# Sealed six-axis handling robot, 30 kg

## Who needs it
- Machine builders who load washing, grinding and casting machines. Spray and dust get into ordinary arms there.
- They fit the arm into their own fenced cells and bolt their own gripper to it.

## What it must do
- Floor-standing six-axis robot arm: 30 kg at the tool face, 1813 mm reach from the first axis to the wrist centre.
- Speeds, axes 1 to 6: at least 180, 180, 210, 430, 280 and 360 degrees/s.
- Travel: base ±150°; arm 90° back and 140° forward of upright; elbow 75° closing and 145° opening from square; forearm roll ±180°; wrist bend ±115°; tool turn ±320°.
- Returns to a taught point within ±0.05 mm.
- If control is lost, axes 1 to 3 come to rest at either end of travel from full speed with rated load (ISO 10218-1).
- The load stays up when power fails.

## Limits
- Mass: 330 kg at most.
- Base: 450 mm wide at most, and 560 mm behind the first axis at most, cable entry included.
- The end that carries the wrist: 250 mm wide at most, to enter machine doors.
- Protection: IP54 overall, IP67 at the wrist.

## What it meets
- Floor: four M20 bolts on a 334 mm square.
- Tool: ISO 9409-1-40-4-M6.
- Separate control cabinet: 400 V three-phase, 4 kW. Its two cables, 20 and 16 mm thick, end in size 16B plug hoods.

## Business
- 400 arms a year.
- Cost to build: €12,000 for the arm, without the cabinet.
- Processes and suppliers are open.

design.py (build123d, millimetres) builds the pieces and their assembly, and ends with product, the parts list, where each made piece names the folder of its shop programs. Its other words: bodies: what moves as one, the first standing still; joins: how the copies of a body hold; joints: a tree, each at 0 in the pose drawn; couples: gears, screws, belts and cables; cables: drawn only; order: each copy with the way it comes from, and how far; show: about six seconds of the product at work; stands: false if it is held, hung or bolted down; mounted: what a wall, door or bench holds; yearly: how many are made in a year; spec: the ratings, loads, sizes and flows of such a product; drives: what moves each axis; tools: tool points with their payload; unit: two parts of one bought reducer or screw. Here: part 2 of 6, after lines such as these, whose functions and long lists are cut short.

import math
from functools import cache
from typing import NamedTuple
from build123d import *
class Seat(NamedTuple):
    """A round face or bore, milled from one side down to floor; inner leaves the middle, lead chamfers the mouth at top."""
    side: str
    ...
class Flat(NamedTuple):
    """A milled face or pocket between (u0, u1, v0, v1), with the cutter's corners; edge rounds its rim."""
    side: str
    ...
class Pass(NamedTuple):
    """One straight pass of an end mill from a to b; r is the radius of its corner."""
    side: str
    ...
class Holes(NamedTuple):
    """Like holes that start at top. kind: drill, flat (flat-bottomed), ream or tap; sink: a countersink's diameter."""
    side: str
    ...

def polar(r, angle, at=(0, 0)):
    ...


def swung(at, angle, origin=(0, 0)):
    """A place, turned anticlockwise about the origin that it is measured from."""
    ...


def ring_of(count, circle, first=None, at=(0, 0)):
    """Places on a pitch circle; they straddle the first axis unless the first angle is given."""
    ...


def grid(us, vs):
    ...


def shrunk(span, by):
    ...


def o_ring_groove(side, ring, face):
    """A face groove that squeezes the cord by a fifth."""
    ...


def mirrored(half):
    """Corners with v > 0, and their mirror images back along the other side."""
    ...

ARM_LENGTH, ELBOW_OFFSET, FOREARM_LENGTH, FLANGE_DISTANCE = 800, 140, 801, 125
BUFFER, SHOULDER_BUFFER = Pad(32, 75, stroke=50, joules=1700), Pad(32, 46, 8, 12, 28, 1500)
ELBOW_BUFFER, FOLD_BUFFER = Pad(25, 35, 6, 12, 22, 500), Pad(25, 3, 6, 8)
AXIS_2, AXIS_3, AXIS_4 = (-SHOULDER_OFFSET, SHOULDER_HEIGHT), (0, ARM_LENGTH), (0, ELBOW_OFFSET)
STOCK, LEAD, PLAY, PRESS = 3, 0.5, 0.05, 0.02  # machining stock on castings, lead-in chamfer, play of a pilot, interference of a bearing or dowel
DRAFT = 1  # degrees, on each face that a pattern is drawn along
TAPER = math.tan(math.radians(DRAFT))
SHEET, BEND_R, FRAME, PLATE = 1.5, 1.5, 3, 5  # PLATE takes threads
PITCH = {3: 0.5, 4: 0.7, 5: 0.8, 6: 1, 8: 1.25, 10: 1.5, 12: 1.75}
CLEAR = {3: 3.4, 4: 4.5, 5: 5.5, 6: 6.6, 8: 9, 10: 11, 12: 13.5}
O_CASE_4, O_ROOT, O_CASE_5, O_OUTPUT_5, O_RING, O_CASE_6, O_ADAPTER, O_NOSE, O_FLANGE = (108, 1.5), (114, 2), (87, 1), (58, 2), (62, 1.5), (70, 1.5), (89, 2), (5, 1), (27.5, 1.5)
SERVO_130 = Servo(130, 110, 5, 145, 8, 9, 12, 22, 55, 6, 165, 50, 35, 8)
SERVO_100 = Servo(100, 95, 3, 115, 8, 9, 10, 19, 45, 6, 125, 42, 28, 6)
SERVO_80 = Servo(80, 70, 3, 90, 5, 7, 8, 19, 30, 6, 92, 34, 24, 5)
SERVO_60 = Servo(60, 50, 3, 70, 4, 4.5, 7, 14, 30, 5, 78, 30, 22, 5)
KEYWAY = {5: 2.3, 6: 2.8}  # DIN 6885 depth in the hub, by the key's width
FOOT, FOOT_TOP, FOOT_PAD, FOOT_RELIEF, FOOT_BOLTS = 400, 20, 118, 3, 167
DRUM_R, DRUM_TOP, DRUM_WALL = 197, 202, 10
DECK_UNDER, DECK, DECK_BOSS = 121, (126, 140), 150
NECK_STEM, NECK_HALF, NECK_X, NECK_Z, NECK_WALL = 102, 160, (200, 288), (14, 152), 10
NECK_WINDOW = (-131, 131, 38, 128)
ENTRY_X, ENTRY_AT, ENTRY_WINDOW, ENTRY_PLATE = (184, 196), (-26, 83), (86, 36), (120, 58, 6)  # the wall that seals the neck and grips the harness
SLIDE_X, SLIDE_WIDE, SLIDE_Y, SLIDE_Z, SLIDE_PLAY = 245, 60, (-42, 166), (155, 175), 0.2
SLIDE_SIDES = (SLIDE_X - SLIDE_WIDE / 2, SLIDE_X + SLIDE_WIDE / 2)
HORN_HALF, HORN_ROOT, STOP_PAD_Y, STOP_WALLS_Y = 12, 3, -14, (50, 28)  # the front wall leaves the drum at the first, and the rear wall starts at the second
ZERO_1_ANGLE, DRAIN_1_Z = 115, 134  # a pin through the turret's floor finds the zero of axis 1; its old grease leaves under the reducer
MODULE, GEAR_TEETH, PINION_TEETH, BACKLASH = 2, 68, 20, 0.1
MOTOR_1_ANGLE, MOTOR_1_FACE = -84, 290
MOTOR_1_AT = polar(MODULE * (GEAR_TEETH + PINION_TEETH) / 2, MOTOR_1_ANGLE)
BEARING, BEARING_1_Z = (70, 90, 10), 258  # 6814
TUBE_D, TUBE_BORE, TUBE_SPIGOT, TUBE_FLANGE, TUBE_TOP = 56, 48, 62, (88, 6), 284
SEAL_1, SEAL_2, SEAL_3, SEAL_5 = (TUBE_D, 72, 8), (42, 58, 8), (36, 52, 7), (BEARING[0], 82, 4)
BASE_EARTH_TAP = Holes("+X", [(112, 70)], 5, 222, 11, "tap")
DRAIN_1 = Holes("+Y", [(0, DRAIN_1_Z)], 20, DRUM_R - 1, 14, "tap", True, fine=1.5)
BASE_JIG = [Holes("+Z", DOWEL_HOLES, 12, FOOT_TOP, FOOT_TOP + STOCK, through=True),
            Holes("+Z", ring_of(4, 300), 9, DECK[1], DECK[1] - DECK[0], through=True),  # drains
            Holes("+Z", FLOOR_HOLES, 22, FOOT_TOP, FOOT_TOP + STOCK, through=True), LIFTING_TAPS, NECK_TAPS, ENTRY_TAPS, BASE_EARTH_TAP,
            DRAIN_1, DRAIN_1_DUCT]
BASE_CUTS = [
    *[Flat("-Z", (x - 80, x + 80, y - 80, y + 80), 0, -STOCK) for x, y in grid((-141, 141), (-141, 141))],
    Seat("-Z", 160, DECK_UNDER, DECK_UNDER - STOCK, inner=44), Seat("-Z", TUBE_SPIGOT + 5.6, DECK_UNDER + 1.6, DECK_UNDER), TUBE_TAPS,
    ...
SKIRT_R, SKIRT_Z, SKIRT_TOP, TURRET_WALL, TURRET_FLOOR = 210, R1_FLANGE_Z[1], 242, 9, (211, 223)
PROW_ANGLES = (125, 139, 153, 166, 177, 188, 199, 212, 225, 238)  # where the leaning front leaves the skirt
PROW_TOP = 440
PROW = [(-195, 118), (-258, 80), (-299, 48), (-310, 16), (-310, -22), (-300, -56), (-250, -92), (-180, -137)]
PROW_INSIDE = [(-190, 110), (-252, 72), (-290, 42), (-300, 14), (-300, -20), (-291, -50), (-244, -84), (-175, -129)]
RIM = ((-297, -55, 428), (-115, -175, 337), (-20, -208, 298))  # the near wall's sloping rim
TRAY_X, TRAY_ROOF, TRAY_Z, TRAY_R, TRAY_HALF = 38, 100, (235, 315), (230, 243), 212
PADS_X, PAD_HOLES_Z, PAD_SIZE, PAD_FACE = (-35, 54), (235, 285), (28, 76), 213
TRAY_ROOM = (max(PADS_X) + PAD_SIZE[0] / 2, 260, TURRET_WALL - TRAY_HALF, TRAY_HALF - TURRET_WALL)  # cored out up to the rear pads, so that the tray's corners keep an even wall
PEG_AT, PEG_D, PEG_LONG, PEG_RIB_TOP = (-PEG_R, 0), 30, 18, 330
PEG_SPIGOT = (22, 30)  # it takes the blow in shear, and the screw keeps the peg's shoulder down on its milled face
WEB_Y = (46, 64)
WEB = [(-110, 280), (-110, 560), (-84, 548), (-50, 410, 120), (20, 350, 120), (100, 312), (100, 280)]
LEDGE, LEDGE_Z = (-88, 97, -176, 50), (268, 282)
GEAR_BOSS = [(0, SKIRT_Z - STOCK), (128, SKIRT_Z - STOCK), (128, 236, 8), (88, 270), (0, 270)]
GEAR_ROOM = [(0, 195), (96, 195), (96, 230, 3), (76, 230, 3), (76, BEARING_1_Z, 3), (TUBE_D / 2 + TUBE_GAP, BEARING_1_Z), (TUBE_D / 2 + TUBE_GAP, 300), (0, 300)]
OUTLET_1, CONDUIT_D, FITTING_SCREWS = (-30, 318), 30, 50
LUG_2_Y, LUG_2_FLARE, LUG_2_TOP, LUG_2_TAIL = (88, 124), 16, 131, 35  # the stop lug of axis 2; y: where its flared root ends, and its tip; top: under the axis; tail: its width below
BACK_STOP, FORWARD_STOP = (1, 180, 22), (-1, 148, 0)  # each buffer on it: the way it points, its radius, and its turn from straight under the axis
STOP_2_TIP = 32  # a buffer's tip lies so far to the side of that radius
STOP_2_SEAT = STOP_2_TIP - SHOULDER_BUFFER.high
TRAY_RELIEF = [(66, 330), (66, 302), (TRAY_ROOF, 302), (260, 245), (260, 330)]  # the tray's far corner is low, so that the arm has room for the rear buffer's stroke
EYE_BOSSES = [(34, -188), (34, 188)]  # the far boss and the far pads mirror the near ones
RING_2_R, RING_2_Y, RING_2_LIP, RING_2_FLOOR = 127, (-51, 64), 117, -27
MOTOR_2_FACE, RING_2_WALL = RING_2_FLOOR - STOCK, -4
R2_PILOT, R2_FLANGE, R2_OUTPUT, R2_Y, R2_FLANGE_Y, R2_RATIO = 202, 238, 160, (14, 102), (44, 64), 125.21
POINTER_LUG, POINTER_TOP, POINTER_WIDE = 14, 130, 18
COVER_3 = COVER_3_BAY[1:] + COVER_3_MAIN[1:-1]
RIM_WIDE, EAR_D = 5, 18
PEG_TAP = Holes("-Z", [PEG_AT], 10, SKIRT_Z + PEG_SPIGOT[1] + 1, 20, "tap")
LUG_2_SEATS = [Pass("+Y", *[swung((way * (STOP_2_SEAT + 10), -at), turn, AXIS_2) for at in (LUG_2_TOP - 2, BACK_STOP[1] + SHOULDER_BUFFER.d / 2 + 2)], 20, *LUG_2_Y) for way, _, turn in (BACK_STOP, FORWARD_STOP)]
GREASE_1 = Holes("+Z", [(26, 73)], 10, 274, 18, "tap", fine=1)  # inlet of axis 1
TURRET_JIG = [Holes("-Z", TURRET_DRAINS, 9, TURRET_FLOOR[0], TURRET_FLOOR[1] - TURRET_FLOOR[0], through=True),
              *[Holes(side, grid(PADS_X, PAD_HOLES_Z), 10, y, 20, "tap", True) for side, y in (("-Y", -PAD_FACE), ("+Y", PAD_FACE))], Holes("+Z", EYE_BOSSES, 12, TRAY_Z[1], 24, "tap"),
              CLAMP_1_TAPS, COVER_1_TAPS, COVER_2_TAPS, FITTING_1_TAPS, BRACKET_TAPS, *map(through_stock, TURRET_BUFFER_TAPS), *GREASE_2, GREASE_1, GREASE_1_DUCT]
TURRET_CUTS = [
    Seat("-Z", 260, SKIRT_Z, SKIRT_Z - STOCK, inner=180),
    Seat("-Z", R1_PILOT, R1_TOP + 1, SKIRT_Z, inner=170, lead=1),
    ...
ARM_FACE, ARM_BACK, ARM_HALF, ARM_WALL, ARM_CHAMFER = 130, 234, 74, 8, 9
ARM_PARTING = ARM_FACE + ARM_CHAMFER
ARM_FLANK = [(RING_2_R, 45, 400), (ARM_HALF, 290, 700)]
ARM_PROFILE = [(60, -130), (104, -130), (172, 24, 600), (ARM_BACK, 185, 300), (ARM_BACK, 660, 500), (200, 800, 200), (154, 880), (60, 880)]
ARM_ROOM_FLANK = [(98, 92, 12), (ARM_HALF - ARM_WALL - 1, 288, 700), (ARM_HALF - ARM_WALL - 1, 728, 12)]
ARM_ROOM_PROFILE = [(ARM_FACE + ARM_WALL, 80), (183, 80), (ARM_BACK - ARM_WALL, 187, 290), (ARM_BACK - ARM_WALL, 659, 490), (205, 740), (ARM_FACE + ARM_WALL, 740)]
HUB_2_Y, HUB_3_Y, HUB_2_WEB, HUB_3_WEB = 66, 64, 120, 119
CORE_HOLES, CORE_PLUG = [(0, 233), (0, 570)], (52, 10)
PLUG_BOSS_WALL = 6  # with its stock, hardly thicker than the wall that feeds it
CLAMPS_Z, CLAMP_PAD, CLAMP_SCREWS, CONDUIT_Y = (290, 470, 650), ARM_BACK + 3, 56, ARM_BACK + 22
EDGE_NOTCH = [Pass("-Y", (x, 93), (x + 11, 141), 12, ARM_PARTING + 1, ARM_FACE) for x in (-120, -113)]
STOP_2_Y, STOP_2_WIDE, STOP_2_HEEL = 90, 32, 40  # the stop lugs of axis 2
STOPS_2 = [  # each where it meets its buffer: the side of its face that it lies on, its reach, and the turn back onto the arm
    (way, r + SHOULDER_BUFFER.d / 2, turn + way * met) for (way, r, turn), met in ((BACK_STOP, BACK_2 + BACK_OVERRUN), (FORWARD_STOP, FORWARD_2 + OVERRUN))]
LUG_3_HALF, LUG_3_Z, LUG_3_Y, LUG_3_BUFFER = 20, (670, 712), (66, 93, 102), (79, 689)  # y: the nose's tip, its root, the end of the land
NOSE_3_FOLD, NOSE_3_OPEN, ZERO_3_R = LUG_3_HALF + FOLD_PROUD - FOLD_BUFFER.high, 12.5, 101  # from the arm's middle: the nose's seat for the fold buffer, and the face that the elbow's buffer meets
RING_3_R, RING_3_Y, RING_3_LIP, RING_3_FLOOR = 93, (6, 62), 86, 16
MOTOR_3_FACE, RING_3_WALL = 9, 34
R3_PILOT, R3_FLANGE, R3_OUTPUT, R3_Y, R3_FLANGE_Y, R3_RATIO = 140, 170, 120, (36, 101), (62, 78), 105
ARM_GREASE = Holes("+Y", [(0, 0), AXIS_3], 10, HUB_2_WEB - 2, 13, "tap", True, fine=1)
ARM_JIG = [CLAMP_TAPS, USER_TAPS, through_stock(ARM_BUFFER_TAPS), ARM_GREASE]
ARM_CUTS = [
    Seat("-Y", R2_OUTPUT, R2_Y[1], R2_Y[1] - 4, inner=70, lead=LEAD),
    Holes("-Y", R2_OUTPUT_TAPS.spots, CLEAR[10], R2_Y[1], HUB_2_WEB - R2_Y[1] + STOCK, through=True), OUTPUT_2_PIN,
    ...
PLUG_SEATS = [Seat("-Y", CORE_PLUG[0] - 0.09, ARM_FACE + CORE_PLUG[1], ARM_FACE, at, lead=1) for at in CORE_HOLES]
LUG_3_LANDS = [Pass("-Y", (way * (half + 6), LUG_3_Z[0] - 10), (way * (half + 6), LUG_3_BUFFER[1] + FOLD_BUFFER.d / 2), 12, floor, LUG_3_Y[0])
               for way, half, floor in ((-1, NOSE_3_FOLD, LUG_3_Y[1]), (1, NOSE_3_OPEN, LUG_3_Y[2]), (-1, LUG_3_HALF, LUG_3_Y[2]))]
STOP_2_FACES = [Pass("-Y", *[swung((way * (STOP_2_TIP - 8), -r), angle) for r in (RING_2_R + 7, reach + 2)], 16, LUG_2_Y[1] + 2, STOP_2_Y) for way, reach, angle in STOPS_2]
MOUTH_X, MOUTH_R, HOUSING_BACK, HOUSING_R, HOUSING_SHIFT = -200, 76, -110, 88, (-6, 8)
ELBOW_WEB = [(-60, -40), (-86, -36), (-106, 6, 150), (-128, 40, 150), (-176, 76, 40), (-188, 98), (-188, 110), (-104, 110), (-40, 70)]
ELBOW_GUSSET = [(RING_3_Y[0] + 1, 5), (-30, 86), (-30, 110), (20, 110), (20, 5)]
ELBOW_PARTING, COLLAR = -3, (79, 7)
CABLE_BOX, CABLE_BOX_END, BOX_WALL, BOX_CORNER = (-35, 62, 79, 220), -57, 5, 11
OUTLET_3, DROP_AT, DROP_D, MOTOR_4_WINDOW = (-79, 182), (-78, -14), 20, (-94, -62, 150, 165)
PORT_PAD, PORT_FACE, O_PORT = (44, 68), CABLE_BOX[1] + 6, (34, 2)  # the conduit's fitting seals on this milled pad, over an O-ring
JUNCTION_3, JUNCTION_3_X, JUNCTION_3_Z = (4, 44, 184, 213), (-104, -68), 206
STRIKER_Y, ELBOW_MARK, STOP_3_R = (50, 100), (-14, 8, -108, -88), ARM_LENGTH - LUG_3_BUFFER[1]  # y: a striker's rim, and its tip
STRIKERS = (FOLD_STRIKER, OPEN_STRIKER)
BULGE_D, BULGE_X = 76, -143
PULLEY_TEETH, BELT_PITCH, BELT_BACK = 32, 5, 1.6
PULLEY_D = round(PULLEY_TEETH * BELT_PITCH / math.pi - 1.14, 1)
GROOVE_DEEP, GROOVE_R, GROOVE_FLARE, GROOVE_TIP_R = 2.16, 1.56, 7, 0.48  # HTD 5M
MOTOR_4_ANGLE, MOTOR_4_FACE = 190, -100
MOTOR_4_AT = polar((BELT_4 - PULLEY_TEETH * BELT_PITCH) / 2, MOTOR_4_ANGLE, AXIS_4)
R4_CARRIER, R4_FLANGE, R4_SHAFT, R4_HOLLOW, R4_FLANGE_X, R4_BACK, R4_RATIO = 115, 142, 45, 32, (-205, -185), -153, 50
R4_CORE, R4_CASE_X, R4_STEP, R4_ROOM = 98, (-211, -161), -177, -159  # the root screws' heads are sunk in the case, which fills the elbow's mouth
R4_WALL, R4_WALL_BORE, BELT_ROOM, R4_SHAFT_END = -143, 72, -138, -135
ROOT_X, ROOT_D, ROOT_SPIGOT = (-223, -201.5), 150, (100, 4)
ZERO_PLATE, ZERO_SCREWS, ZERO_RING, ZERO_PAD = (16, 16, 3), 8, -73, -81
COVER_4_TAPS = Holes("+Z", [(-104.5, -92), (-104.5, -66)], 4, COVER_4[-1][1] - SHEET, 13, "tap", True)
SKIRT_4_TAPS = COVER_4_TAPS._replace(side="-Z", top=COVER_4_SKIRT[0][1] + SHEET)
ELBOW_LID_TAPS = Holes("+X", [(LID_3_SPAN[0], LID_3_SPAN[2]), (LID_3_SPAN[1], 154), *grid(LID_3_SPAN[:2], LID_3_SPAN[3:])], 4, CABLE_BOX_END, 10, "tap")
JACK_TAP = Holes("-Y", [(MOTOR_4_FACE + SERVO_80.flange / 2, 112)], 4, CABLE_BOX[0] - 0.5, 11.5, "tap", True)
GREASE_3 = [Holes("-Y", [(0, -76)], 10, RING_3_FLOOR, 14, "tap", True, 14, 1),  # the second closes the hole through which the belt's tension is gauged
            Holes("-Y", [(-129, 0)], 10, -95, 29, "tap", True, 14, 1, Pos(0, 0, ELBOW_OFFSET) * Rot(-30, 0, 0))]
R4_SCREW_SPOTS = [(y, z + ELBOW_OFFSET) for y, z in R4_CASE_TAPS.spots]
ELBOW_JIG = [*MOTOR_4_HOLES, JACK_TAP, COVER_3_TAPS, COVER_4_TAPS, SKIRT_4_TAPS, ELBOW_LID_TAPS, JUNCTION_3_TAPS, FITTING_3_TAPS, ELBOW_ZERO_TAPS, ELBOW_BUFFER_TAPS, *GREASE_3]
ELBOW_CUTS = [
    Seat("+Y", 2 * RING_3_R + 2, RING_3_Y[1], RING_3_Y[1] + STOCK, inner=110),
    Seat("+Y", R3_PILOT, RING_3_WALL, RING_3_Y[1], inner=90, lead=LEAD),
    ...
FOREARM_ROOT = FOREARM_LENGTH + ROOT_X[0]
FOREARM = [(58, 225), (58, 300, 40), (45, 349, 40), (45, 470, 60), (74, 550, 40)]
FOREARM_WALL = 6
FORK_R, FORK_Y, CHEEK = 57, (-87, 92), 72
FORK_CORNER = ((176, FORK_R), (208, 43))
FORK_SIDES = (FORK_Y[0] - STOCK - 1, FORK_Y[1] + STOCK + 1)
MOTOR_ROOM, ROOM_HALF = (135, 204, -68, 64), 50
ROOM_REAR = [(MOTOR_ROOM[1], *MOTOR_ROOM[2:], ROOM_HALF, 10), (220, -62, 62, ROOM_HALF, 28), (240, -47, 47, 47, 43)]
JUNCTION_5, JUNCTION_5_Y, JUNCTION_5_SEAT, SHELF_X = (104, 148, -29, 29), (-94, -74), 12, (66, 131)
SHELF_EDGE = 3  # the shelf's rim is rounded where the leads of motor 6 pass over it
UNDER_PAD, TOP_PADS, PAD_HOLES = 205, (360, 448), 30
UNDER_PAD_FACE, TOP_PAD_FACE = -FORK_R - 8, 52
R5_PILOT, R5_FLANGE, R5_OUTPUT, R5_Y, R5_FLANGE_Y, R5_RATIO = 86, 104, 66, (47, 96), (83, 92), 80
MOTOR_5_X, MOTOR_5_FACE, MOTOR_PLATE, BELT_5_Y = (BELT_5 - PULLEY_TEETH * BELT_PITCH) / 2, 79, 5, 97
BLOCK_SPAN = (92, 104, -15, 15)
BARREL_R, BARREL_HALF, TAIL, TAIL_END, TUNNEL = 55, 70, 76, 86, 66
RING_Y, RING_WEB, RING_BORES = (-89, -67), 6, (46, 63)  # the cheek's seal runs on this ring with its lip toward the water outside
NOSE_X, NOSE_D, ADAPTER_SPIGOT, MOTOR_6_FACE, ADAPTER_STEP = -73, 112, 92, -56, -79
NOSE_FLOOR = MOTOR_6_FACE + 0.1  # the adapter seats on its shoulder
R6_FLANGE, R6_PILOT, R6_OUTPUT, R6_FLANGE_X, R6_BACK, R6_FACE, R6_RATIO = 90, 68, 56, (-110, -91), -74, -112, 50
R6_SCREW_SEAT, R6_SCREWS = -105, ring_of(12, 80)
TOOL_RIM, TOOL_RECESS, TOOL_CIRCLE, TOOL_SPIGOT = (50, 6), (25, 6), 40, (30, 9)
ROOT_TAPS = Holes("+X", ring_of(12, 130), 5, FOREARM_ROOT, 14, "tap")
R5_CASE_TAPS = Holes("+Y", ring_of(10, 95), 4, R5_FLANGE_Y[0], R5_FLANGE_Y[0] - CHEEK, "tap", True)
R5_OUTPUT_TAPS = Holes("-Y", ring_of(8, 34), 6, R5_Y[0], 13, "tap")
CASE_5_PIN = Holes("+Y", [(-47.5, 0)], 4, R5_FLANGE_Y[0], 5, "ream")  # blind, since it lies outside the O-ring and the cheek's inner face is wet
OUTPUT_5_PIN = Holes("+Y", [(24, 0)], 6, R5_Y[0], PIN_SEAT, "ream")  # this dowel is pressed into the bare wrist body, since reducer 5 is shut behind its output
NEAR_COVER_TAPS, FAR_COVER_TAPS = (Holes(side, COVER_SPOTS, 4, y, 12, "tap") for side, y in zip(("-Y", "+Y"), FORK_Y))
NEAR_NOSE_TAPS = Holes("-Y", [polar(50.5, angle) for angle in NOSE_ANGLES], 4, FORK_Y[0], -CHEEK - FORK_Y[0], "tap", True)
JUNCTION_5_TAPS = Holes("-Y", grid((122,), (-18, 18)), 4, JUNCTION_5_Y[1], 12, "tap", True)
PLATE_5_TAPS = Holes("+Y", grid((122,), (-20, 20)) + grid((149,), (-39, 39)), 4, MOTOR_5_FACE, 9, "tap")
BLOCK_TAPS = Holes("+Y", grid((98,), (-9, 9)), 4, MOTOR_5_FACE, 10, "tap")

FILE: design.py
MOTOR_5_TAPS = Holes("-Y", ring_of(4, SERVO_60.circle, at=(MOTOR_5_X, 0)), 4, MOTOR_5_FACE, MOTOR_PLATE, "tap", True)
TENSION_TAP = Holes("-X", [(MOTOR_5_FACE + 3.5, 0)], 4, BLOCK_SPAN[0], BLOCK_SPAN[1] - BLOCK_SPAN[0], "tap", True)
FOREARM_JIG = [Holes("-Z", ring_of(2, PAD_HOLES, 90, (UNDER_PAD, 0)), 6, UNDER_PAD_FACE, 9, "tap"),
               Holes("+Z", grid(TOP_PADS, (-PAD_HOLES / 2, PAD_HOLES / 2)), 5, TOP_PAD_FACE, 6, "tap")]
FOREARM_CUTS = [
    Flat("-Y", (-70, 222, -68, 68), FORK_Y[0], FORK_SIDES[0]),
    Seat("-Y", BEARING[1] - PRESS, FORK_Y[0] + BEARING[2], FORK_Y[0], inner=50, lead=LEAD),
    Seat("-Y", SEAL_5[1], -CHEEK + 1, FORK_Y[0] + BEARING[2], inner=50, lead=LEAD), NEAR_COVER_TAPS, NEAR_NOSE_TAPS,
    Flat("-Y", (SHELF_X[0], SHELF_X[1] + 20, -33, 33), JUNCTION_5_Y[1], FORK_Y[0], 6, SHELF_EDGE), JUNCTION_5_TAPS,
    Flat("+Y", (-70, 222, -68, 68), FORK_Y[1], FORK_SIDES[1]),
    Seat("+Y", R5_FLANGE + 1, R5_FLANGE_Y[0], FORK_Y[1], inner=56),
    Seat("+Y", R5_PILOT, CHEEK - 1, R5_FLANGE_Y[0], inner=56, lead=LEAD),
    Flat("+Y", (66, 204, -35, 35), MOTOR_5_FACE, FORK_Y[1], 6), Flat("+Y", (133, 165, -47, 47), MOTOR_5_FACE, FORK_Y[1], 6),
    R5_CASE_TAPS, CASE_5_PIN, FAR_COVER_TAPS, PLATE_5_TAPS, BLOCK_TAPS,
    Seat("+X", 154, FOREARM_ROOT, FOREARM_ROOT + STOCK, inner=90),
    Seat("+X", ROOT_SPIGOT[0], FOREARM_ROOT - 6, FOREARM_ROOT, inner=80, lead=LEAD), ROOT_TAPS,
]

RING_TAPS = Holes("-Y", ring_of(6, 55), 4, RING_Y[1], 10, "tap")
NOSE_TAPS = Holes("-X", [spot for k, spot in enumerate(R6_SCREWS) if k % 3 != 1], 4, NOSE_FLOOR, 13, "tap")
R6_CASE_TAPS = Holes("-X", R6_SCREWS[1::3], 4, R6_FLANGE_X[1], 8, "tap")
MOTOR_6_TAPS = Holes("+X", ring_of(4, SERVO_60.circle), 4, MOTOR_6_FACE, 10, "tap")
TOOL_TAPS = Holes("-X", ring_of(4, TOOL_CIRCLE), 6, -FLANGE_DISTANCE, FLANGE_DISTANCE + R6_FACE, "tap", True)
TOOL_DOWELS = Holes("-X", ring_of(4, TOOL_CIRCLE, 90), 6, -FLANGE_DISTANCE, FLANGE_DISTANCE + R6_FACE, "ream", True)
FLANGE_TAPS = Holes("+X", ring_of(6, 20, 0), 5, R6_FACE + TOOL_SPIGOT[1], 10, "tap")
WRIST_CUTS = [
    Seat("-Y", 2 * BARREL_R + 4, -BARREL_HALF, -BARREL_HALF - STOCK - 1, inner=30),
    Seat("-Y", BEARING[0], RING_Y[1], -BARREL_HALF, inner=30, lead=LEAD), o_ring_groove("-Y", O_RING, RING_Y[1]),
    Seat("-Y", RING_BORES[0], 37, RING_Y[1]), RING_TAPS,
    Holes("-Y", [NEAR_NOSE_TAPS.spots[1]], 3, -BARREL_HALF, 6, "ream"),  # a pin through a cover screw's hole finds the zero of axis 5
    Seat("+Y", 2 * BARREL_R + 4, BARREL_HALF, BARREL_HALF + STOCK + 1, inner=70),
    Seat("+Y", R5_PILOT + 2, 51, BARREL_HALF),
    Seat("+Y", R5_OUTPUT, R5_Y[0], 51, lead=LEAD),
    Holes("+Y", R5_OUTPUT_TAPS.spots, CLEAR[6], R5_Y[0], 10, through=True), OUTPUT_5_PIN._replace(d=OUTPUT_5_PIN.d - PRESS),
    Seat("-X", NOSE_D + 4, NOSE_X, NOSE_X - STOCK - 1, inner=70),
    Seat("-X", ADAPTER_SPIGOT, NOSE_FLOOR, NOSE_X, inner=56, lead=1), NOSE_TAPS,
]


# ---------------------------------------------------------------- sketches and features
WAYS = {"X": Vector(1, 0, 0), "Y": Vector(0, 1, 0), "Z": Vector(0, 0, 1)}
CUT, KEEP = Mode.SUBTRACT, Mode.INTERSECT


def point(axis, spot, level):
    """The point at a level along an axis; spot gives the two other coordinates, in their order."""
    return Vector(*{"X": (level, *spot), "Y": (spot[0], level, spot[1]), "Z": (*spot, level)}[axis])


def sign(side):
    return 1 if side[0] == "+" else -1


def facing(side, spot, level):
    """A place whose z points toward a side."""
    return Location(Plane(point(side[1], spot, level), WAYS["Y" if side[1] == "X" else "X"], WAYS[side[1]] * sign(side)))


def mouths(holes, above=0):
    """The place of each hole's mouth, or so far above it."""
    return [holes.turn * facing(holes.side, spot, holes.top + sign(holes.side) * above) for spot in holes.spots]


def pitch(holes):
    return holes.fine or PITCH[holes.d]


def outline(*corners):
    """A sketch through corners (u, v) or (u, v, radius)."""
    points, turns = [Vector(*c[:2]) for c in corners], []
    for k, (corner, here) in enumerate(zip(corners, points)):
        back, on = (points[k - 1] - here).normalized(), (points[(k + 1) % len(points)] - here).normalized()
        r, half = corner[2] if len(corner) > 2 else 0, math.radians(back.get_angle(on)) / 2
        if r and half < math.pi / 2 - 1e-6:
            turns.append([here + back * (r / math.tan(half)), here + (back + on).normalized() * (r / math.sin(half) - r), here + on * (r / math.tan(half))])
        else:
            turns.append([here])
    with BuildSketch() as sketch:
        with BuildLine():
            for before, turn in zip(turns[-1:] + turns, turns):
                if (turn[0] - before[-1]).length > 1e-6:
                    Line(before[-1], turn[0])
                if len(turn) > 1:
                    ThreePointArc(*turn)
        make_face()
    return sketch.sketch


def oblong(u0, u1, v0, v1, r=0):
    return outline((u0, v0, r), (u1, v0, r), (u1, v1, r), (u0, v1, r))


def centred(at, wide, high, r=0):
    return oblong(at[0] - wide / 2, at[0] + wide / 2, at[1] - high / 2, at[1] + high / 2, r)


def discs(d, *spots, bore=0):
    with BuildSketch() as sketch:
        with Locations(*(spots or [(0, 0)])):
            Circle(d / 2)
            if bore:
                Circle(bore / 2, mode=CUT)
    return sketch.sketch


def slot(a, b, wide):
    with BuildSketch() as sketch:
        SlotCenterPoint(((a[0] + b[0]) / 2, (a[1] + b[1]) / 2), b, wide)
    return sketch.sketch


def across(axis, level):
    return {"X": Plane.YZ.offset(level), "Y": Plane.XZ.offset(-level), "Z": Plane.XY.offset(level)}[axis]


def prism(axis, sketch, start, end, mode=Mode.ADD):
    """Extrudes a sketch along an axis, from one level to another."""
    return extrude(across(axis, min(start, end)) * sketch, abs(end - start), dir=WAYS[axis], mode=mode)


def drafted(axis, sketch, parting, *ends, mode=Mode.ADD):
    """Extrudes a sketch from the mould's parting to each end, narrowing by the draft."""
    plane = across(axis, parting)
    with BuildPart() as body:
        for end in ends:
            high = (end - parting) * plane.z_dir.dot(WAYS[axis])
            half = extrude(sketch, abs(high), dir=WAYS["Z"], taper=DRAFT, mode=Mode.PRIVATE)
            add(plane * (half if half.center().Z * high > 0 else half.mirror(Plane.XY)))
    add(body.part, mode=mode)


def waisted(u0, u1, half, r):
    """A section with round corners whose flanks have draft both ways from v = 0."""
    by = half * TAPER
    return outline((u1 - by, half, r), (u0 + by, half, r), (u0, 0), (u0 + by, -half, r), (u1 - by, -half, r), (u1, 0))


def turned(axis, profile, at=(0, 0), mode=Mode.ADD):
    """Revolves corners (radius, level) or (radius, level, corner radius) about an axis."""
    origin, out = point(axis, at, 0), WAYS["Y" if axis == "X" else "X"]
    return revolve(Plane(origin, out, out.cross(WAYS[axis])) * outline(*profile), Axis(origin, WAYS[axis]), mode=mode)


def stepped(outside, inside=()):
    """A turned profile from steps (diameter, from, to) of the outside and of the bore, both in rising order."""
    corners = [(d / 2, level) for d, *levels in outside for level in levels]
    return corners + ([(d / 2, level) for d, *levels in inside for level in levels][::-1] or [(0, outside[-1][2]), (0, outside[0][1])])


def broken(profile, size, *which):
    """The profile with the corners of these numbers chamfered."""
    out = []
    for k, here in enumerate(profile):
        near = [profile[k - 1], profile[(k + 1) % len(profile)]]
        out += [tuple(h + (n - h) * size / math.dist(here[:2], other[:2]) for h, n in zip(here[:2], other[:2])) for other in near] if k in which else [here]
    return out


def hole_profile(holes):
    """A hole's half section, from its mouth down. A blind thread is drilled three pitches deeper, a blind reamed hole 2 deeper."""
    r, depth, steps = holes.d / 2, holes.depth, []
    if holes.kind == "tap" and not holes.through:
        steps, r, depth = [(r, -depth), (r - pitch(holes) / 2, -depth)], r - pitch(holes) / 2, depth + 3 * pitch(holes)
    if holes.kind == "ream" and not holes.through:
        steps, r, depth = [(r, -depth), (r - 0.1, -depth)], r - 0.1, depth + 2
    mouth = [(holes.sink / 2, 0), (holes.d / 2, (holes.d - holes.sink) / 2)] if holes.sink else [(holes.d / 2, 0)]
    tip = 0 if holes.through or holes.kind == "flat" else 0.6 * r
    return [(0, 0), *mouth, *steps, (r, -depth), (0, -depth - tip)]


def cutter(cut):
    """The solids that a seat, a flat, a pass or a set of holes takes away."""
    with BuildPart() as tool:
        if isinstance(cut, Flat):
            prism(cut.side[1], oblong(*cut.span, cut.r), cut.floor, cut.top)
            if cut.edge:
                prism(cut.side[1], oblong(*shrunk(cut.span, -cut.edge - 1), cut.r), cut.top, cut.top + sign(cut.side))
                fillet([edge for face in tool.faces() for rim in face.inner_wires() for edge in rim.edges()], cut.edge)
        elif isinstance(cut, Pass):
            prism(cut.side[1], slot(cut.a, cut.b, cut.d), cut.floor, cut.top)
            if cut.r:
                fillet(tool.faces().sort_by(Axis((0, 0, 0), WAYS[cut.side[1]] * sign(cut.side)))[0].edges(), cut.r)
        elif isinstance(cut, Seat):
            r = cut.d / 2
            mouth = [(r, cut.top - sign(cut.side) * cut.lead), (r + cut.lead, cut.top)] if cut.lead else [(r, cut.top)]
            turned(cut.side[1], [(cut.inner / 2, cut.top), (cut.inner / 2, cut.floor), (r, cut.floor), *mouth], cut.at)
        else:
            turned("Z", hole_profile(cut))
    return [tool.part.moved(place) for place in mouths(cut)] if isinstance(cut, Holes) else [tool.part]


def machine(*cuts):
    add([solid for cut in cuts for solid in cutter(cut)], mode=CUT)


def clearance(taps, top, depth):
    """The through holes for the screws that go into these tapped ones."""
    return taps._replace(d=CLEAR[taps.d], top=top, depth=depth, kind="drill", through=True)


def pin_seats(pins, deep):
    """The holes in the mating piece for the dowels that stand in these reamed ones."""
    return pins._replace(side="+-"[pins.side[0] == "+"] + pins.side[1], depth=deep, kind="flat", through=False)


def about(holes, at):
    """The holes in a frame whose origin is at."""
    return holes._replace(spots=[(u - at[0], v - at[1]) for u, v in holes.spots])


def beside(path, by, closed=False):
    """The corners of a line that runs so far to the left of a path."""
    points = [Vector(*c[:2]) for c in path]
    sides = [(b - a).normalized().rotate(Axis.Z, 90) for a, b in zip(points, points[1:] + points[:closed])]
    pairs = zip(sides[-1:] + sides, sides) if closed else zip(sides[:1] + sides, sides + sides[-1:])
    return [((moved := p + (a + b) * (by / (1 + a.dot(b)))).X, moved.Y) for p, (a, b) in zip(points, pairs)]


def turns_left(path, k):
    (a, b), (c, d), (e, f) = path[k - 1][:2], path[k][:2], path[(k + 1) % len(path)][:2]
    return (c - a) * (f - d) > (d - b) * (e - c)


def strip(path, t=SHEET, r=BEND_R):
    """The section of a bent strip whose metal lies to the left of a path."""
    ends = (0, len(path) - 1)
    right = [(*c, 0 if k in ends else r + t * turns_left(path, k)) for k, c in enumerate(path)]
    left = [(*c, 0 if k in ends else r + t * (not turns_left(path, k))) for k, c in enumerate(beside(path, t))]
    return outline(*right, *left[::-1])


def contour(path, out=0):
    """The face inside a closed, anticlockwise wall of bent sheet, grown by out."""
    radii = [max(BEND_R + SHEET + out if turns_left(path, k) else BEND_R - out, 0.5) for k in range(len(path))]
    return outline(*[(*c, r) for c, r in zip(beside(path, -out, True), radii)])


def cover_foot(path, ears, hole=CLEAR[5]):
    """A cover's foot: a narrow rim with an ear for each screw."""
    with BuildSketch() as sketch:
        add(contour(path, RIM_WIDE))
        add(discs(EAR_D, *ears))
        add(contour(path, -SHEET), mode=CUT)
        add(discs(hole, *ears), mode=CUT)
    return sketch.sketch


def gear(teeth, first=0):
    """A spur gear's outline with 20 degree involute flanks; a tooth stands at the first angle."""
    r, pressure = MODULE * teeth / 2, math.radians(20)
    base, tip, root = r * math.cos(pressure), r + MODULE, r - 1.25 * MODULE
    involute = lambda at: math.tan(a := math.acos(min(base / at, 1))) - a
    half = lambda at: math.degrees((math.pi * MODULE / 2 - BACKLASH) / (2 * r) + involute(r) - involute(at))
    low = max(base, root)
    radii = [low + (tip - low) * (k / 4) ** 1.5 for k in range(5)]
    with BuildSketch() as sketch:
        with BuildLine():
            for k in range(teeth):
                mid, on = first + 360 * k / teeth, first + 360 * (k + 1) / teeth
                for way in (-1, 1):
                    Spline(*[polar(at, mid + way * half(at)) for at in radii])
                    if low > root:
                        Line(polar(root, mid + way * half(low)), polar(low, mid + way * half(low)))
                ThreePointArc(polar(tip, mid - half(tip)), polar(tip, mid), polar(tip, mid + half(tip)))
                ThreePointArc(polar(root, mid + half(low)), polar(root, (mid + on) / 2), polar(root, on - half(low)))
        make_face()
    return sketch.sketch


def groove_corners():
    """An HTD groove on +x as corners: over a tip's round, down a flared flank, round the bottom and up again."""
    centre, flare = PULLEY_D / 2 - GROOVE_DEEP + GROOVE_R, math.radians(GROOVE_FLARE)
    flank = lambda x: (GROOVE_R + (x - centre) * math.sin(flare)) / math.cos(flare)
    top = math.sqrt((PULLEY_D / 2) ** 2 - flank(PULLEY_D / 2) ** 2)
    return [(top, -flank(top), GROOVE_TIP_R), (centre - GROOVE_R / math.sin(flare), 0, GROOVE_R), (top, flank(top), GROOVE_TIP_R)]


@cache
def toothed():
    """The section of a pulley."""
    return outline(*[(*polar(math.hypot(x, y), math.degrees(math.atan2(y, x)) + 360 * k / PULLEY_TEETH), r) for k in range(PULLEY_TEETH) for x, y, r in groove_corners()])


def keyway(servo):
    return oblong(0, servo.shaft / 2 + KEYWAY[servo.key], -servo.key / 2, servo.key / 2)

# ---------------------------------------------------------------- castings
@cache
def base_casting():
    inside, (front, back), (low, high), top = DRUM_R - DRUM_WALL, NECK_X, NECK_Z, DRUM_TOP + STOCK
    with BuildPart() as part:
        drafted("Z", centred((0, 0), FOOT, FOOT, 12), FOOT_TOP, FOOT_RELIEF)
        for corner in grid(*[((FOOT_PAD - FOOT) / 2, (FOOT - FOOT_PAD) / 2)] * 2):
            drafted("Z", centred(corner, FOOT_PAD, FOOT_PAD, 12), FOOT_TOP, -STOCK)
        turned("Z", [(0, 10), (DRUM_R + 2.5, 10), (DRUM_R + 2.5, FOOT_TOP), (DRUM_R, FOOT_TOP + 2, 5), (DRUM_R - (top - FOOT_TOP) * TAPER, top), (0, top)])
        neck = outline(*mirrored([(140, NECK_STEM), (front, NECK_STEM, 4), (front, NECK_HALF, 5), (back + 5, NECK_HALF)]))
        drafted("Z", neck, FOOT_TOP, low, high)
        prism("X", centred((0, 0), FOOT, FOOT), back, back + 6, CUT)
        with BuildPart():  # floor and walls of the stop's channel
            (x0, x1), (y0, y1), root = (SLIDE_SIDES[0] + STOCK, SLIDE_SIDES[1] - STOCK), STOP_WALLS_Y, inside - 4
            drafted("Z", outline((x0 - 5, STOP_PAD_Y), (SLIDE_X, STOP_PAD_Y, 5), (x1 + 10, y1), (x1 + 10, NECK_HALF), (x0 - 5, NECK_HALF)), high - 1, SLIDE_Z[0] + STOCK)
            drafted("Z", outline((root, STOP_PAD_Y), (x0, STOP_PAD_Y, 3), (x0, NECK_HALF), (front, NECK_HALF), (front, y0, 5), (root, y0)), high - 1, SLIDE_Z[1] + STOCK)
            drafted("Z", oblong(x1, back, y1 - 2, NECK_HALF + 3, 3), high - 1, SLIDE_Z[1] + STOCK)
            drafted("Z", neck, FOOT_TOP, top, mode=KEEP)
        # rooms under and over the deck
        turned("Z", [(0, -10), (inside, -10), (inside - 2, DECK[0], 8), (78, DECK[0]), (76, DECK_UNDER - STOCK), (0, DECK_UNDER - STOCK)], mode=CUT)
        turned("Z", [(0, DECK_BOSS + STOCK), (84, DECK_BOSS + STOCK), (87, DECK[1], 4), (inside - 4, DECK[1], 8), (inside - 2.5, 220), (0, 220)], mode=CUT)
        drafted("Z", discs(16, polar(inside - 2, ZERO_1_ANGLE)), DECK[1] - 1, top)
        prism("Y", discs(DRAIN_1.d + 10, *DRAIN_1.spots), 70, inside + 2)
        prism("Z", discs(TUBE_SPIGOT - 2 * STOCK), 100, 160, CUT)
        for angle in (60, 120, 180, 240, 300):  # ribs
            with BuildPart(mode=Mode.PRIVATE) as rib:
                prism("Y", outline((84, DECK[0] + 2), (84, DECK[0] - 6), (inside + 2, 50), (inside + 2, DECK[0] + 2)), -4, 4)
            add(rib.part, rotation=(0, 0, angle))
        prism("X", oblong(NECK_WALL - NECK_STEM, NECK_STEM - NECK_WALL, low + NECK_WALL, DECK[0] - 6, 8), 150, front + 20, CUT)
        prism("X", oblong(4 - NECK_STEM, NECK_STEM - 4, low + 4, DECK[0]), *ENTRY_X)
        prism("X", centred(ENTRY_AT, *ENTRY_WINDOW, 6), *ENTRY_X, CUT)
        prism("X", oblong(NECK_WALL - NECK_HALF, NECK_HALF - NECK_WALL, low + NECK_WALL, high - NECK_WALL, 8), front + NECK_WALL, back - 16, CUT)
        prism("X", oblong(*NECK_WINDOW, 6), front + 20, back, CUT)
        prism("X", discs(18, *BASE_EARTH_TAP.spots), front + NECK_WALL - 1, BASE_EARTH_TAP.top)
    return part.part


@cache
def make_base():
    with BuildPart() as part:
        add(base_casting())
        machine(*BASE_JIG, *BASE_CUTS)
    return part.part


def prow_section(r, level, nose=None):
    """The turret's wall in plan: a circle behind, and in front the circle or the nose that carries the shoulder."""
    first, *between, last = PROW_ANGLES
    with BuildSketch(Plane.XY.offset(level)) as sketch:
        with BuildLine():
            ThreePointArc(polar(r, last), (r, 0), polar(r, first))
            Spline(polar(r, first), *(nose or [polar(r, angle) for angle in between]), polar(r, last), tangents=[polar(1, first + 90), polar(1, last + 90)])
        make_face()
    return sketch.sketch


def lug_2_section(flare=0, margin=0):
    """The wedge between the seats of the two buffers, with their stock; flare moves the seats out, and margin the other sides."""
    seat, top, half = STOP_2_SEAT + STOCK + flare, LUG_2_TOP - margin, SHOULDER_BUFFER.d / 2 + 1 + margin
    (_, back, turn), (_, forward, _), slant = BACK_STOP, FORWARD_STOP, math.radians(BACK_STOP[2])
    tail = [swung((x, -back - half), turn, AXIS_2) for x in (seat - LUG_2_TAIL - 2 * flare, seat)]
    return outline(*[swung((-seat, -r), 0, AXIS_2) for r in (top, forward + half)], *tail, swung((seat / math.cos(slant) + top * math.tan(slant), -top), 0, AXIS_2))


@cache
def turret_casting():
    inside, (x, z), (near, far) = SKIRT_R - TURRET_WALL, AXIS_2, RING_2_Y
    a, b, c = map(Vector, RIM)
    with BuildPart() as part:
        loft([prow_section(SKIRT_R, SKIRT_Z), prow_section(SKIRT_R, PROW_TOP, PROW)], ruled=True)
        for at, way in grid(PADS_X, (-1, 1)):  # transport pads, blended into the skirt
            drafted("Y", centred((at, sum(PAD_HOLES_Z) / 2), *PAD_SIZE, 12), way * (PAD_FACE - 20), way * PAD_FACE)
            fillet(part.edges(Select.NEW), 4)
        with BuildPart(mode=CUT):  # sloping rim of the near wall
            prism("Y", oblong(-340, 0, c.Z, PROW_TOP + 10), -260, near)
            split(bisect_by=Plane(a, z_dir=(b - a).cross(c - a)))
        prism("Z", oblong(c.X - 1, 260, -260, 260), c.Z, PROW_TOP + 10, CUT)
        prism("Z", oblong(-340, 0, far, 260), c.Z, PROW_TOP + 10, CUT)
        prism("Z", oblong(-340, PADS_X[0] - 22, far, 260), SKIRT_TOP, PROW_TOP + 10, CUT)
        with BuildPart():  # flared tray behind
            turned("Z", [(0, TRAY_Z[0] - 6), (SKIRT_R - 2, TRAY_Z[0] - 6), (TRAY_R[0], TRAY_Z[0], 6), (TRAY_R[1], TRAY_Z[1], 3), (0, TRAY_Z[1])])
            prism("Z", oblong(TRAY_X, 260, -TRAY_HALF, TRAY_HALF), SKIRT_Z, TRAY_Z[1], KEEP)
        with BuildPart(mode=CUT):  # the bowl, with the tray's roof and the far web left standing
            loft([prow_section(inside, SKIRT_Z), prow_section(inside, PROW_TOP + 2, PROW_INSIDE)], ruled=True)
            with BuildPart():
                turned("Z", [(0, TRAY_Z[0] + TURRET_WALL), (TRAY_R[0] - 8, TRAY_Z[0] + TURRET_WALL, 6), (TRAY_R[1] - 10, TRAY_Z[1] - 4), (0, TRAY_Z[1] - 4)])
                prism("Z", oblong(*TRAY_ROOM, 4), TRAY_Z[0], TRAY_Z[1] - TURRET_WALL, KEEP)
            prism("Z", oblong(-340, 260, -260, 260), SKIRT_Z - 1, TURRET_FLOOR[1], CUT)
            prism("Z", oblong(TRAY_ROOF, 260, -260, 260), TRAY_Z[1] - TURRET_WALL, PROW_TOP + 10, CUT)
            prism("Y", oblong(-340, TRAY_ROOF + 1, SKIRT_Z, PROW_TOP + 10), WEB_Y[0], far + 1, CUT)
        prism("Z", oblong(-340, TRAY_X, far, far + 2), SKIRT_TOP, PROW_TOP + 10, CUT)
        turned("Z", [(120, 200), (120, TURRET_FLOOR[0]), (inside - 4, TURRET_FLOOR[0], 4), (inside - 2, 200)], mode=CUT)
        prism("Y", outline(*WEB), *WEB_Y)
        prism("Y", discs(CONDUIT_D + 2, OUTLET_1), WEB_Y[0] - 1, far + 1, CUT)
        # gear case of axis 1, with the seats of motor 1 and its cover
        turned("Z", GEAR_BOSS)
        prism("Z", discs(22, *GREASE_1.spots), 250, GREASE_1.top)
        prism("Z", oblong(*LEDGE, 16), *LEDGE_Z)
        prism("Z", discs(76, MOTOR_1_AT), TURRET_FLOOR[1] - 1, LEDGE_Z[0] + 1)
        prism("Z", centred(MOTOR_1_AT, SERVO_130.frame, SERVO_130.frame, 12), LEDGE_Z[0], MOTOR_1_FACE + STOCK)
        # shoulder ring
        turned("Y", [(0, near), (RING_2_R + near * TAPER, near, 3), (RING_2_R, 0), (RING_2_R - far * TAPER, far, 1.5), (0, far)], AXIS_2)
        drafted("Y", oblong(x + 60, x + 125, z - 68, z + 68, 6), 0, RING_2_FLOOR)
        with BuildPart(mode=CUT):
            turned("Y", [(0, near - 1), (RING_2_LIP + 1, near - 1), (RING_2_LIP - 1, RING_2_FLOOR, 3), (0, RING_2_FLOOR)], AXIS_2)
            drafted("Y", oblong(x + 60, x + 131, z - 69, z + 69), near - 1, RING_2_FLOOR)
        prism("Y", centred(AXIS_2, SERVO_130.frame, SERVO_130.frame, 12), MOTOR_2_FACE - STOCK, RING_2_FLOOR)
        room = R2_PILOT / 2 + STOCK
        turned("Y", [(0, -40), (25, -40), (25, RING_2_WALL), (room, RING_2_WALL, 5), (room, R2_Y[0], 5), (R2_PILOT / 2 - STOCK, R2_Y[0]), (R2_PILOT / 2 - STOCK, R2_FLANGE_Y[0] + STOCK),
                     (R2_FLANGE / 2 - 2, R2_FLANGE_Y[0] + STOCK), (R2_FLANGE / 2 - 2, far + 1), (0, far + 1)], AXIS_2, CUT)
        drafted("Y", oblong(x - POINTER_LUG, x + POINTER_LUG, z + 121, z + POINTER_TOP + STOCK), 0, far - 2)
        with BuildPart():  # stop lug of axis 2, on a flared root
            drafted("Y", lug_2_section(), far - 2, LUG_2_Y[1])
            loft([across("Y", far - 2) * lug_2_section(LUG_2_FLARE, 1), across("Y", LUG_2_Y[0] - 2) * lug_2_section(-1, -1)], ruled=True)
        drafted("Y", outline(*TRAY_RELIEF), TRAY_HALF + 2, ARM_FACE - 6, mode=CUT)
        # flared rib and boss for the stop peg, the transport pads' bosses inside the wall, and bosses for eye bolts
        with BuildPart():
            prism("Z", outline(*mirrored([(PEG_AT[0] - PEG_D / 2 - 1, PEG_D / 2 - 1, 13), (PEG_AT[0] + 8, 20, 16), (PEG_AT[0] + 20, 42)])), SKIRT_Z, PEG_RIB_TOP)
            prism("Y", outline((-250, SKIRT_Z), (-202, SKIRT_Z), (-202, 215), (-250, 320)), -50, 50, KEEP)
        prism("Z", discs(PEG_SPIGOT[0] + 10, (PEG_AT[0] + 2, 0)), TURRET_FLOOR[0], PEG_TAP.top + PEG_TAP.depth + 12)
        prism("Z", discs(PEG_D, PEG_AT), SKIRT_Z - STOCK, SKIRT_Z + 1)
        for at, way in grid(PADS_X, (-1, 1)):
            drafted("Y", centred((at, sum(PAD_HOLES_Z) / 2), PAD_SIZE[0] - 2, PAD_SIZE[1] - 2, 11), way * (PAD_FACE - 20), way * (PAD_FACE - 5))
        prism("Z", discs(28, *EYE_BOSSES), 274, TRAY_Z[1])
        turned("Z", GEAR_ROOM, mode=CUT)
    return part.part


@cache
def make_turret():
    with BuildPart() as part:
        add(turret_casting())
        machine(*TURRET_JIG, *TURRET_CUTS, *LUG_2_SEATS)
    return part.part


def both_flanks(half):
    """Corners with x > 0, and their mirror images back down the other flank."""
    return outline(*half, *[(-c[0], *c[1:]) for c in reversed(half)])


@cache
def upper_arm_casting():
    side = both_flanks([(RING_2_R, -RING_2_R, RING_2_R), *ARM_FLANK, (ARM_HALF, ARM_LENGTH + ARM_HALF, ARM_HALF)])
    with BuildPart() as part:
        drafted("Y", offset(side, (ARM_PARTING - HUB_2_Y) * TAPER, mode=Mode.PRIVATE), HUB_2_Y, ARM_BACK + 5)
        prism("X", outline(*ARM_PROFILE), -140, 140, KEEP)
        back = [face for face in part.faces() if face.normal_at().Y > 0.8]
        fillet([edge for face in back for edge in face.edges() if sum(edge in other.edges() for other in back) == 1], 7)
        with BuildPart(mode=KEEP) as beam:  # only the hub reaches in past the chamfered inner face
            prism("Y", side, ARM_FACE, ARM_BACK + 10)
            chamfer(beam.faces().sort_by(Axis.Y)[0].edges(), ARM_CHAMFER)
            drafted("Y", discs(2 * RING_2_R), ARM_PARTING, HUB_2_Y)
        turned("Y", [(0, HUB_3_Y - STOCK), (RING_3_R, HUB_3_Y - STOCK), (RING_3_R + 1.1, 120, 6), (ARM_HALF - 3, 143), (0, 143)], AXIS_3)
        with BuildPart(mode=CUT):  # the box section's room
            prism("Y", both_flanks(ARM_ROOM_FLANK), ARM_FACE, ARM_BACK)
            prism("X", outline(*ARM_ROOM_PROFILE), -140, 140, KEEP)
        prism("Y", discs(CORE_PLUG[0] + 2 * PLUG_BOSS_WALL, *CORE_HOLES), ARM_FACE + 1, ARM_FACE + 15)
        prism("Y", discs(CORE_PLUG[0] - 2 * STOCK, *CORE_HOLES), ARM_FACE - 1, ARM_FACE + 16, CUT)
        # cups over the reducers' screws, and recesses for the output screws
        for at, cup, case, output, face, web, recess, step in (((0, 0), R2_FLANGE / 2 + 1, R2_PILOT / 2 + 4, R2_OUTPUT, R2_Y[1], HUB_2_WEB, 78, 84),
                                                               (AXIS_3, R3_FLANGE / 2 + 1.5, R3_PILOT / 2 + 4, R3_OUTPUT, R3_Y[1], HUB_3_WEB, 58, 90)):
            relief = output / 2 - 32
            turned("Y", [(0, 60), (cup + 0.6, 60), (cup, step, 3), (case + 0.5, step), (case, face - 4), (output / 2 - STOCK + 0.1, face - 4), (output / 2 - STOCK, face - STOCK),
                         (relief + 2, face - STOCK), (relief, 105), (0, 105)], at, CUT)
            turned("Y", [(0, ARM_GREASE.top), (relief, ARM_GREASE.top), (relief + 2, web + STOCK), (recess, web + STOCK, 2), (recess + 3, 240), (0, 240)], at, CUT)
        for level in CLAMPS_Z:
            drafted("Y", centred((0, level), CLAMP_SCREWS + 22, 26, 8), ARM_BACK - 5, CLAMP_PAD)
        with BuildPart() as lug:  # stop lug of axis 3, blended into the arm's face, with the nose that carries the fold buffer
            half, (low, high) = LUG_3_HALF + STOCK, LUG_3_Z
            loft([across("Y", ARM_FACE + 1) * oblong(-half - 1, half + 1, low - 6, high + 1, 5), across("Y", LUG_3_Y[1]) * oblong(-half, half, low + 4, high, 5)], ruled=True)
            prism("Y", oblong(-half - 10, half + 10, low - 16, high + 12), ARM_FACE, ARM_FACE + 2)
            fillet(lug.edges(Select.NEW), 5)
            drafted("Y", oblong(-NOSE_3_FOLD - STOCK, NOSE_3_OPEN + STOCK, LUG_3_BUFFER[1] - FOLD_BUFFER.d / 2, high - 1, 3), LUG_3_Y[1], LUG_3_Y[0])
        for (way, reach, angle), heel in zip(STOPS_2, (STOP_2_HEEL, 0)):  # stop lugs of axis 2, with domed tips
            front, rear = way * (STOP_2_TIP - STOCK), way * (STOP_2_TIP + STOP_2_WIDE)
            with BuildPart(mode=Mode.PRIVATE) as stop:
                drafted("Y", outline((front, -90), (front, -reach - 1), (rear, -reach - 1, 20), (rear + way * heel, -90 + heel / 2)), ARM_PARTING, STOP_2_Y)
                prism("X", outline((STOP_2_Y, 0), (STOP_2_Y, 1 - reach, 12), (ARM_PARTING, -reach), (ARM_PARTING, 0)), -120, 120, KEEP)
                prism("Y", discs(2 * RING_2_R - 8), HUB_2_Y, ARM_PARTING, CUT)
            add(stop.part, rotation=(0, -angle, 0))
    return part.part


@cache
def make_upper_arm():
    with BuildPart() as part:
        add(upper_arm_casting())
        machine(*ARM_JIG, *ARM_CUTS, *PLUG_SEATS, *EDGE_NOTCH, *LUG_3_LANDS, *STOP_2_FACES)
    return part.part

@cache
def elbow_casting():
    (near, far), back = RING_3_Y, (AXIS_4[0] + HOUSING_SHIFT[0], AXIS_4[1] + HOUSING_SHIFT[1])
    with BuildPart() as part:
        loft([across("X", MOUTH_X - STOCK) * discs(2 * MOUTH_R, AXIS_4), across("X", HOUSING_BACK) * discs(2 * HOUSING_R, back)], ruled=True)
        fillet(part.faces().sort_by(Axis.X)[-1].edges(), 5)
        turned("X", [(0, MOUTH_X - STOCK), (COLLAR[0], MOUTH_X - STOCK), (COLLAR[0], MOUTH_X + COLLAR[1] - 3, 1.5), (COLLAR[0] - 4, MOUTH_X + COLLAR[1]), (0, MOUTH_X + COLLAR[1])], AXIS_4)
        turned("Y", [(0, near), (RING_3_R + 1.1, near, 2.5), (RING_3_R, far + STOCK), (0, far + STOCK)])
        with BuildPart():  # web, and the gusset on its near side
            prism("X", oblong(near + 1, far - 1, -50, 120), -190, -30)
            prism("X", outline(*ELBOW_GUSSET), -190, -104)
            drafted("Y", outline(*ELBOW_WEB), ELBOW_PARTING, -40, far, mode=KEEP)
        for way, face, angle, (inner, outer), widths, foot, toe, _ in STRIKERS:  # strikers of axis 3: each stands on a thick root, with a web behind it
            (rim, tip), front = STRIKER_Y, face - way * STOCK
            top, root, lean = *[face + way * wide for wide in widths], (tip - rim) * TAPER
            before = [(front - way * toe, 0), (front - way * toe, rim), (front - way * (toe - lean), far - 1, 3), (front, far - 1, 3)] if toe else [(front, 0), (front, rim)]
            with BuildPart(mode=Mode.PRIVATE) as striker:
                turned("Y", [(RING_3_R - 3, foot - 3), (outer - 11, rim, 10), (outer, rim, 3), (outer - lean, tip, 3), (inner + lean, tip), (inner, far - 1, 3), (RING_3_R - 3, far - 1)])
                prism("Z", outline(*before, (front + way * lean, tip), (top, tip, 8), (root, far - 1), (root + way * lean, rim), (root + way * lean, 0)), -outer, 0, KEEP)
            add(striker.part, rotation=(0, -angle, 0))
        drafted("Y", oblong(*ELBOW_MARK, 4), far - 16, far - 1)
        with BuildPart(mode=Mode.PRIVATE) as boss:
            turned("Y", [(0, GREASE_3[1].top), (10, GREASE_3[1].top), (18, GREASE_3[1].top + 13), (0, GREASE_3[1].top + 13)], GREASE_3[1].spots[0])
        add(boss.part.moved(GREASE_3[1].turn))
        # bulge over the belt, seat of motor 4, cable box
        with BuildPart() as bulge:
            prism("X", slot(MOTOR_4_AT, (-40, MOTOR_4_AT[1]), BULGE_D), BULGE_X - 3, HOUSING_BACK)
            prism("Z", outline((BULGE_X, -120), (HOUSING_BACK, -120), (HOUSING_BACK, 0), (BULGE_X - 120 * TAPER, 0)), 60, 200, KEEP)
            fillet(bulge.faces().sort_by(Axis.X)[0].edges(), 5)
        fillet(part.edges(Select.NEW).filter_by(lambda edge: edge.center().X < HOUSING_BACK - 5), 4)
        prism("X", oblong(MOTOR_4_AT[0] - 42, -30, SKIRT_4_TAPS.top, COVER_4_TAPS.top, 6), HOUSING_BACK - 6, MOTOR_4_FACE + STOCK)
        prism("X", oblong(*CABLE_BOX, 8), HOUSING_BACK - 13, CABLE_BOX_END)
        prism("Y", centred(OUTLET_3, *PORT_PAD, 14), CABLE_BOX[1] - 2, PORT_FACE + STOCK)
        prism("Y", oblong(MOUTH_X - STOCK, MOUTH_X + 24, ELBOW_OFFSET - 11, ELBOW_OFFSET + 11, 3), ZERO_PAD, ZERO_PAD + 10)
        # recess for motor 3, open where its cover passes
        turned("Y", [(0, -5), (RING_3_LIP, -5), (RING_3_LIP, RING_3_FLOOR, 2), (0, RING_3_FLOOR)], mode=CUT)
        prism("Y", contour(COVER_3, RIM_WIDE + 2), -5, RING_3_FLOOR, CUT)
        prism("Y", oblong(-130, -60, -46, 10), -5, RING_3_FLOOR, CUT)
        prism("Y", centred((0, 0), SERVO_100.frame, SERVO_100.frame, 10), MOTOR_3_FACE - STOCK, RING_3_FLOOR)
        # rooms of the reducers, the belt and the cables
        prism("Y", slot(GREASE_3[0].spots[0], (0, -50), 14), RING_3_FLOOR + GREASE_3[0].depth - 1, RING_3_WALL + 5, CUT)
        turned("Y", [(0, 0), (22, 0), (22, RING_3_WALL), (50, RING_3_WALL), (52, RING_3_WALL + STOCK), (R3_PILOT / 2 - STOCK, RING_3_WALL + STOCK), (R3_PILOT / 2 - STOCK, 70), (0, 70)], mode=CUT)
        turned("X", stepped([(R4_FLANGE - 4, -210, R4_ROOM - STOCK), (R4_CARRIER - 2 * STOCK, R4_ROOM - STOCK, R4_BACK - STOCK), (R4_WALL_BORE - 2 * STOCK, R4_BACK - STOCK, BELT_ROOM + 1)]), AXIS_4, CUT)
        with BuildPart(mode=CUT):
            prism("X", discs(140, (back[0] + 2, back[1] + 2)), BELT_ROOM, HOUSING_BACK - 7)
            prism("X", slot(AXIS_4, MOTOR_4_AT, 64), BELT_ROOM, HOUSING_BACK)
            prism("X", discs(SERVO_80.pilot - 2 * STOCK, MOTOR_4_AT), HOUSING_BACK - 1, MOTOR_4_FACE + STOCK)
            prism("X", discs(12, *R4_SCREW_SPOTS), BELT_ROOM, CABLE_BOX_END)
            prism("X", discs(11, *R4_SCREW_SPOTS[-2:]), CABLE_BOX_END, RING_3_R / 2)  # two of reducer 4's screws and their key pass under the open striker
            (y0, y1, z0, z1), by = shrunk(CABLE_BOX, BOX_WALL), BOX_CORNER
            prism("X", outline(*[(*c, 3) for c in ((y0 + by, z0), (y1 - by, z0), (y1, z0 + by), (y1, z1 - by), (y1 - by, z1), (y0 + by, z1), (y0, z1 - by), (y0, z0 + by))]), HOUSING_BACK - 8, CABLE_BOX_END)
            prism("Y", discs(CONDUIT_D, OUTLET_3), 30, PORT_FACE + STOCK)
            prism("Y", oblong(*MOTOR_4_WINDOW, 5), CABLE_BOX[0] - 1, 0)
            prism("Z", discs(DROP_D, DROP_AT), CABLE_BOX[2] - 1, CABLE_BOX[2] + 20)
        # bosses in the box for a lid screw, the jack screw and the junction
        prism("X", discs(12, ELBOW_LID_TAPS.spots[1]), CABLE_BOX_END - 18, CABLE_BOX_END)
        prism("Y", discs(11, *JACK_TAP.spots), CABLE_BOX[0] + 1, JACK_TAP.top + JACK_TAP.depth)
        prism("X", oblong(*JUNCTION_3[:2], JUNCTION_3_Z - 7, CABLE_BOX[3] - 1), HOUSING_BACK - 12, JUNCTION_3_X[0])
    return part.part


@cache
def make_elbow_housing():
    with BuildPart() as part:
        add(elbow_casting())
        machine(*ELBOW_JIG, *ELBOW_CUTS)
    return part.part


def cheek(inset=0):
    """The outline of the fork's side covers."""
    (x0, z0), (x1, z1) = FORK_CORNER
    r = FORK_R - inset
    return outline(*mirrored([(-r, r, r), (x0 - inset / 4, r, 30 - inset), (x1 - inset, z1 - inset * 0.65, max(16 - inset, 3))]))


@cache
def forearm_room():
    """The bore of the tube, the room of motor 5 and its windows."""
    (near, far), root, (x0, x1, y0, y1), shelf = FORK_Y, FOREARM_ROOT + STOCK, MOTOR_ROOM, JUNCTION_5_Y[1] + JUNCTION_5_TAPS.depth
    with BuildPart() as part:
        turned("X", [(0, 220), (48, 220), (48, 300, 40), *[(r - FOREARM_WALL, x, k) for r, x, k in FOREARM[2:4]], (58, 524, 12), (58, 548, 5), (ROOT_SPIGOT[0] / 2 - STOCK, 556, 4),
                     (ROOT_SPIGOT[0] / 2 - STOCK, root), (0, root)])
        prism("Z", outline((x0 - 22, shelf, 4), (SHELF_X[1], shelf), (x0, y0), (x1, y0, 6), (x1, y1, 6), (x0, y1, 6), (x0, -20, 10), (x0 - 20, -42, 10)), -ROOM_HALF, ROOM_HALF)
        loft([across("X", x) * waisted(*section) for x, *section in ROOM_REAR])
        prism("X", waisted(*ROOM_REAR[0][1:]), x1 - 10, x1)
        prism("Y", oblong(SHELF_X[0] + STOCK, x0 + 20, -30, 30, 5), near - 5, JUNCTION_5_Y[1] - STOCK)
        prism("Y", oblong(SHELF_X[1], x1 - 1, -33, 33, 5), near - 5, shelf + 1)
        prism("Y", oblong(x0 + 1, x1 - 1, -33, 33, 5), 0, far + 5)
    return part.part
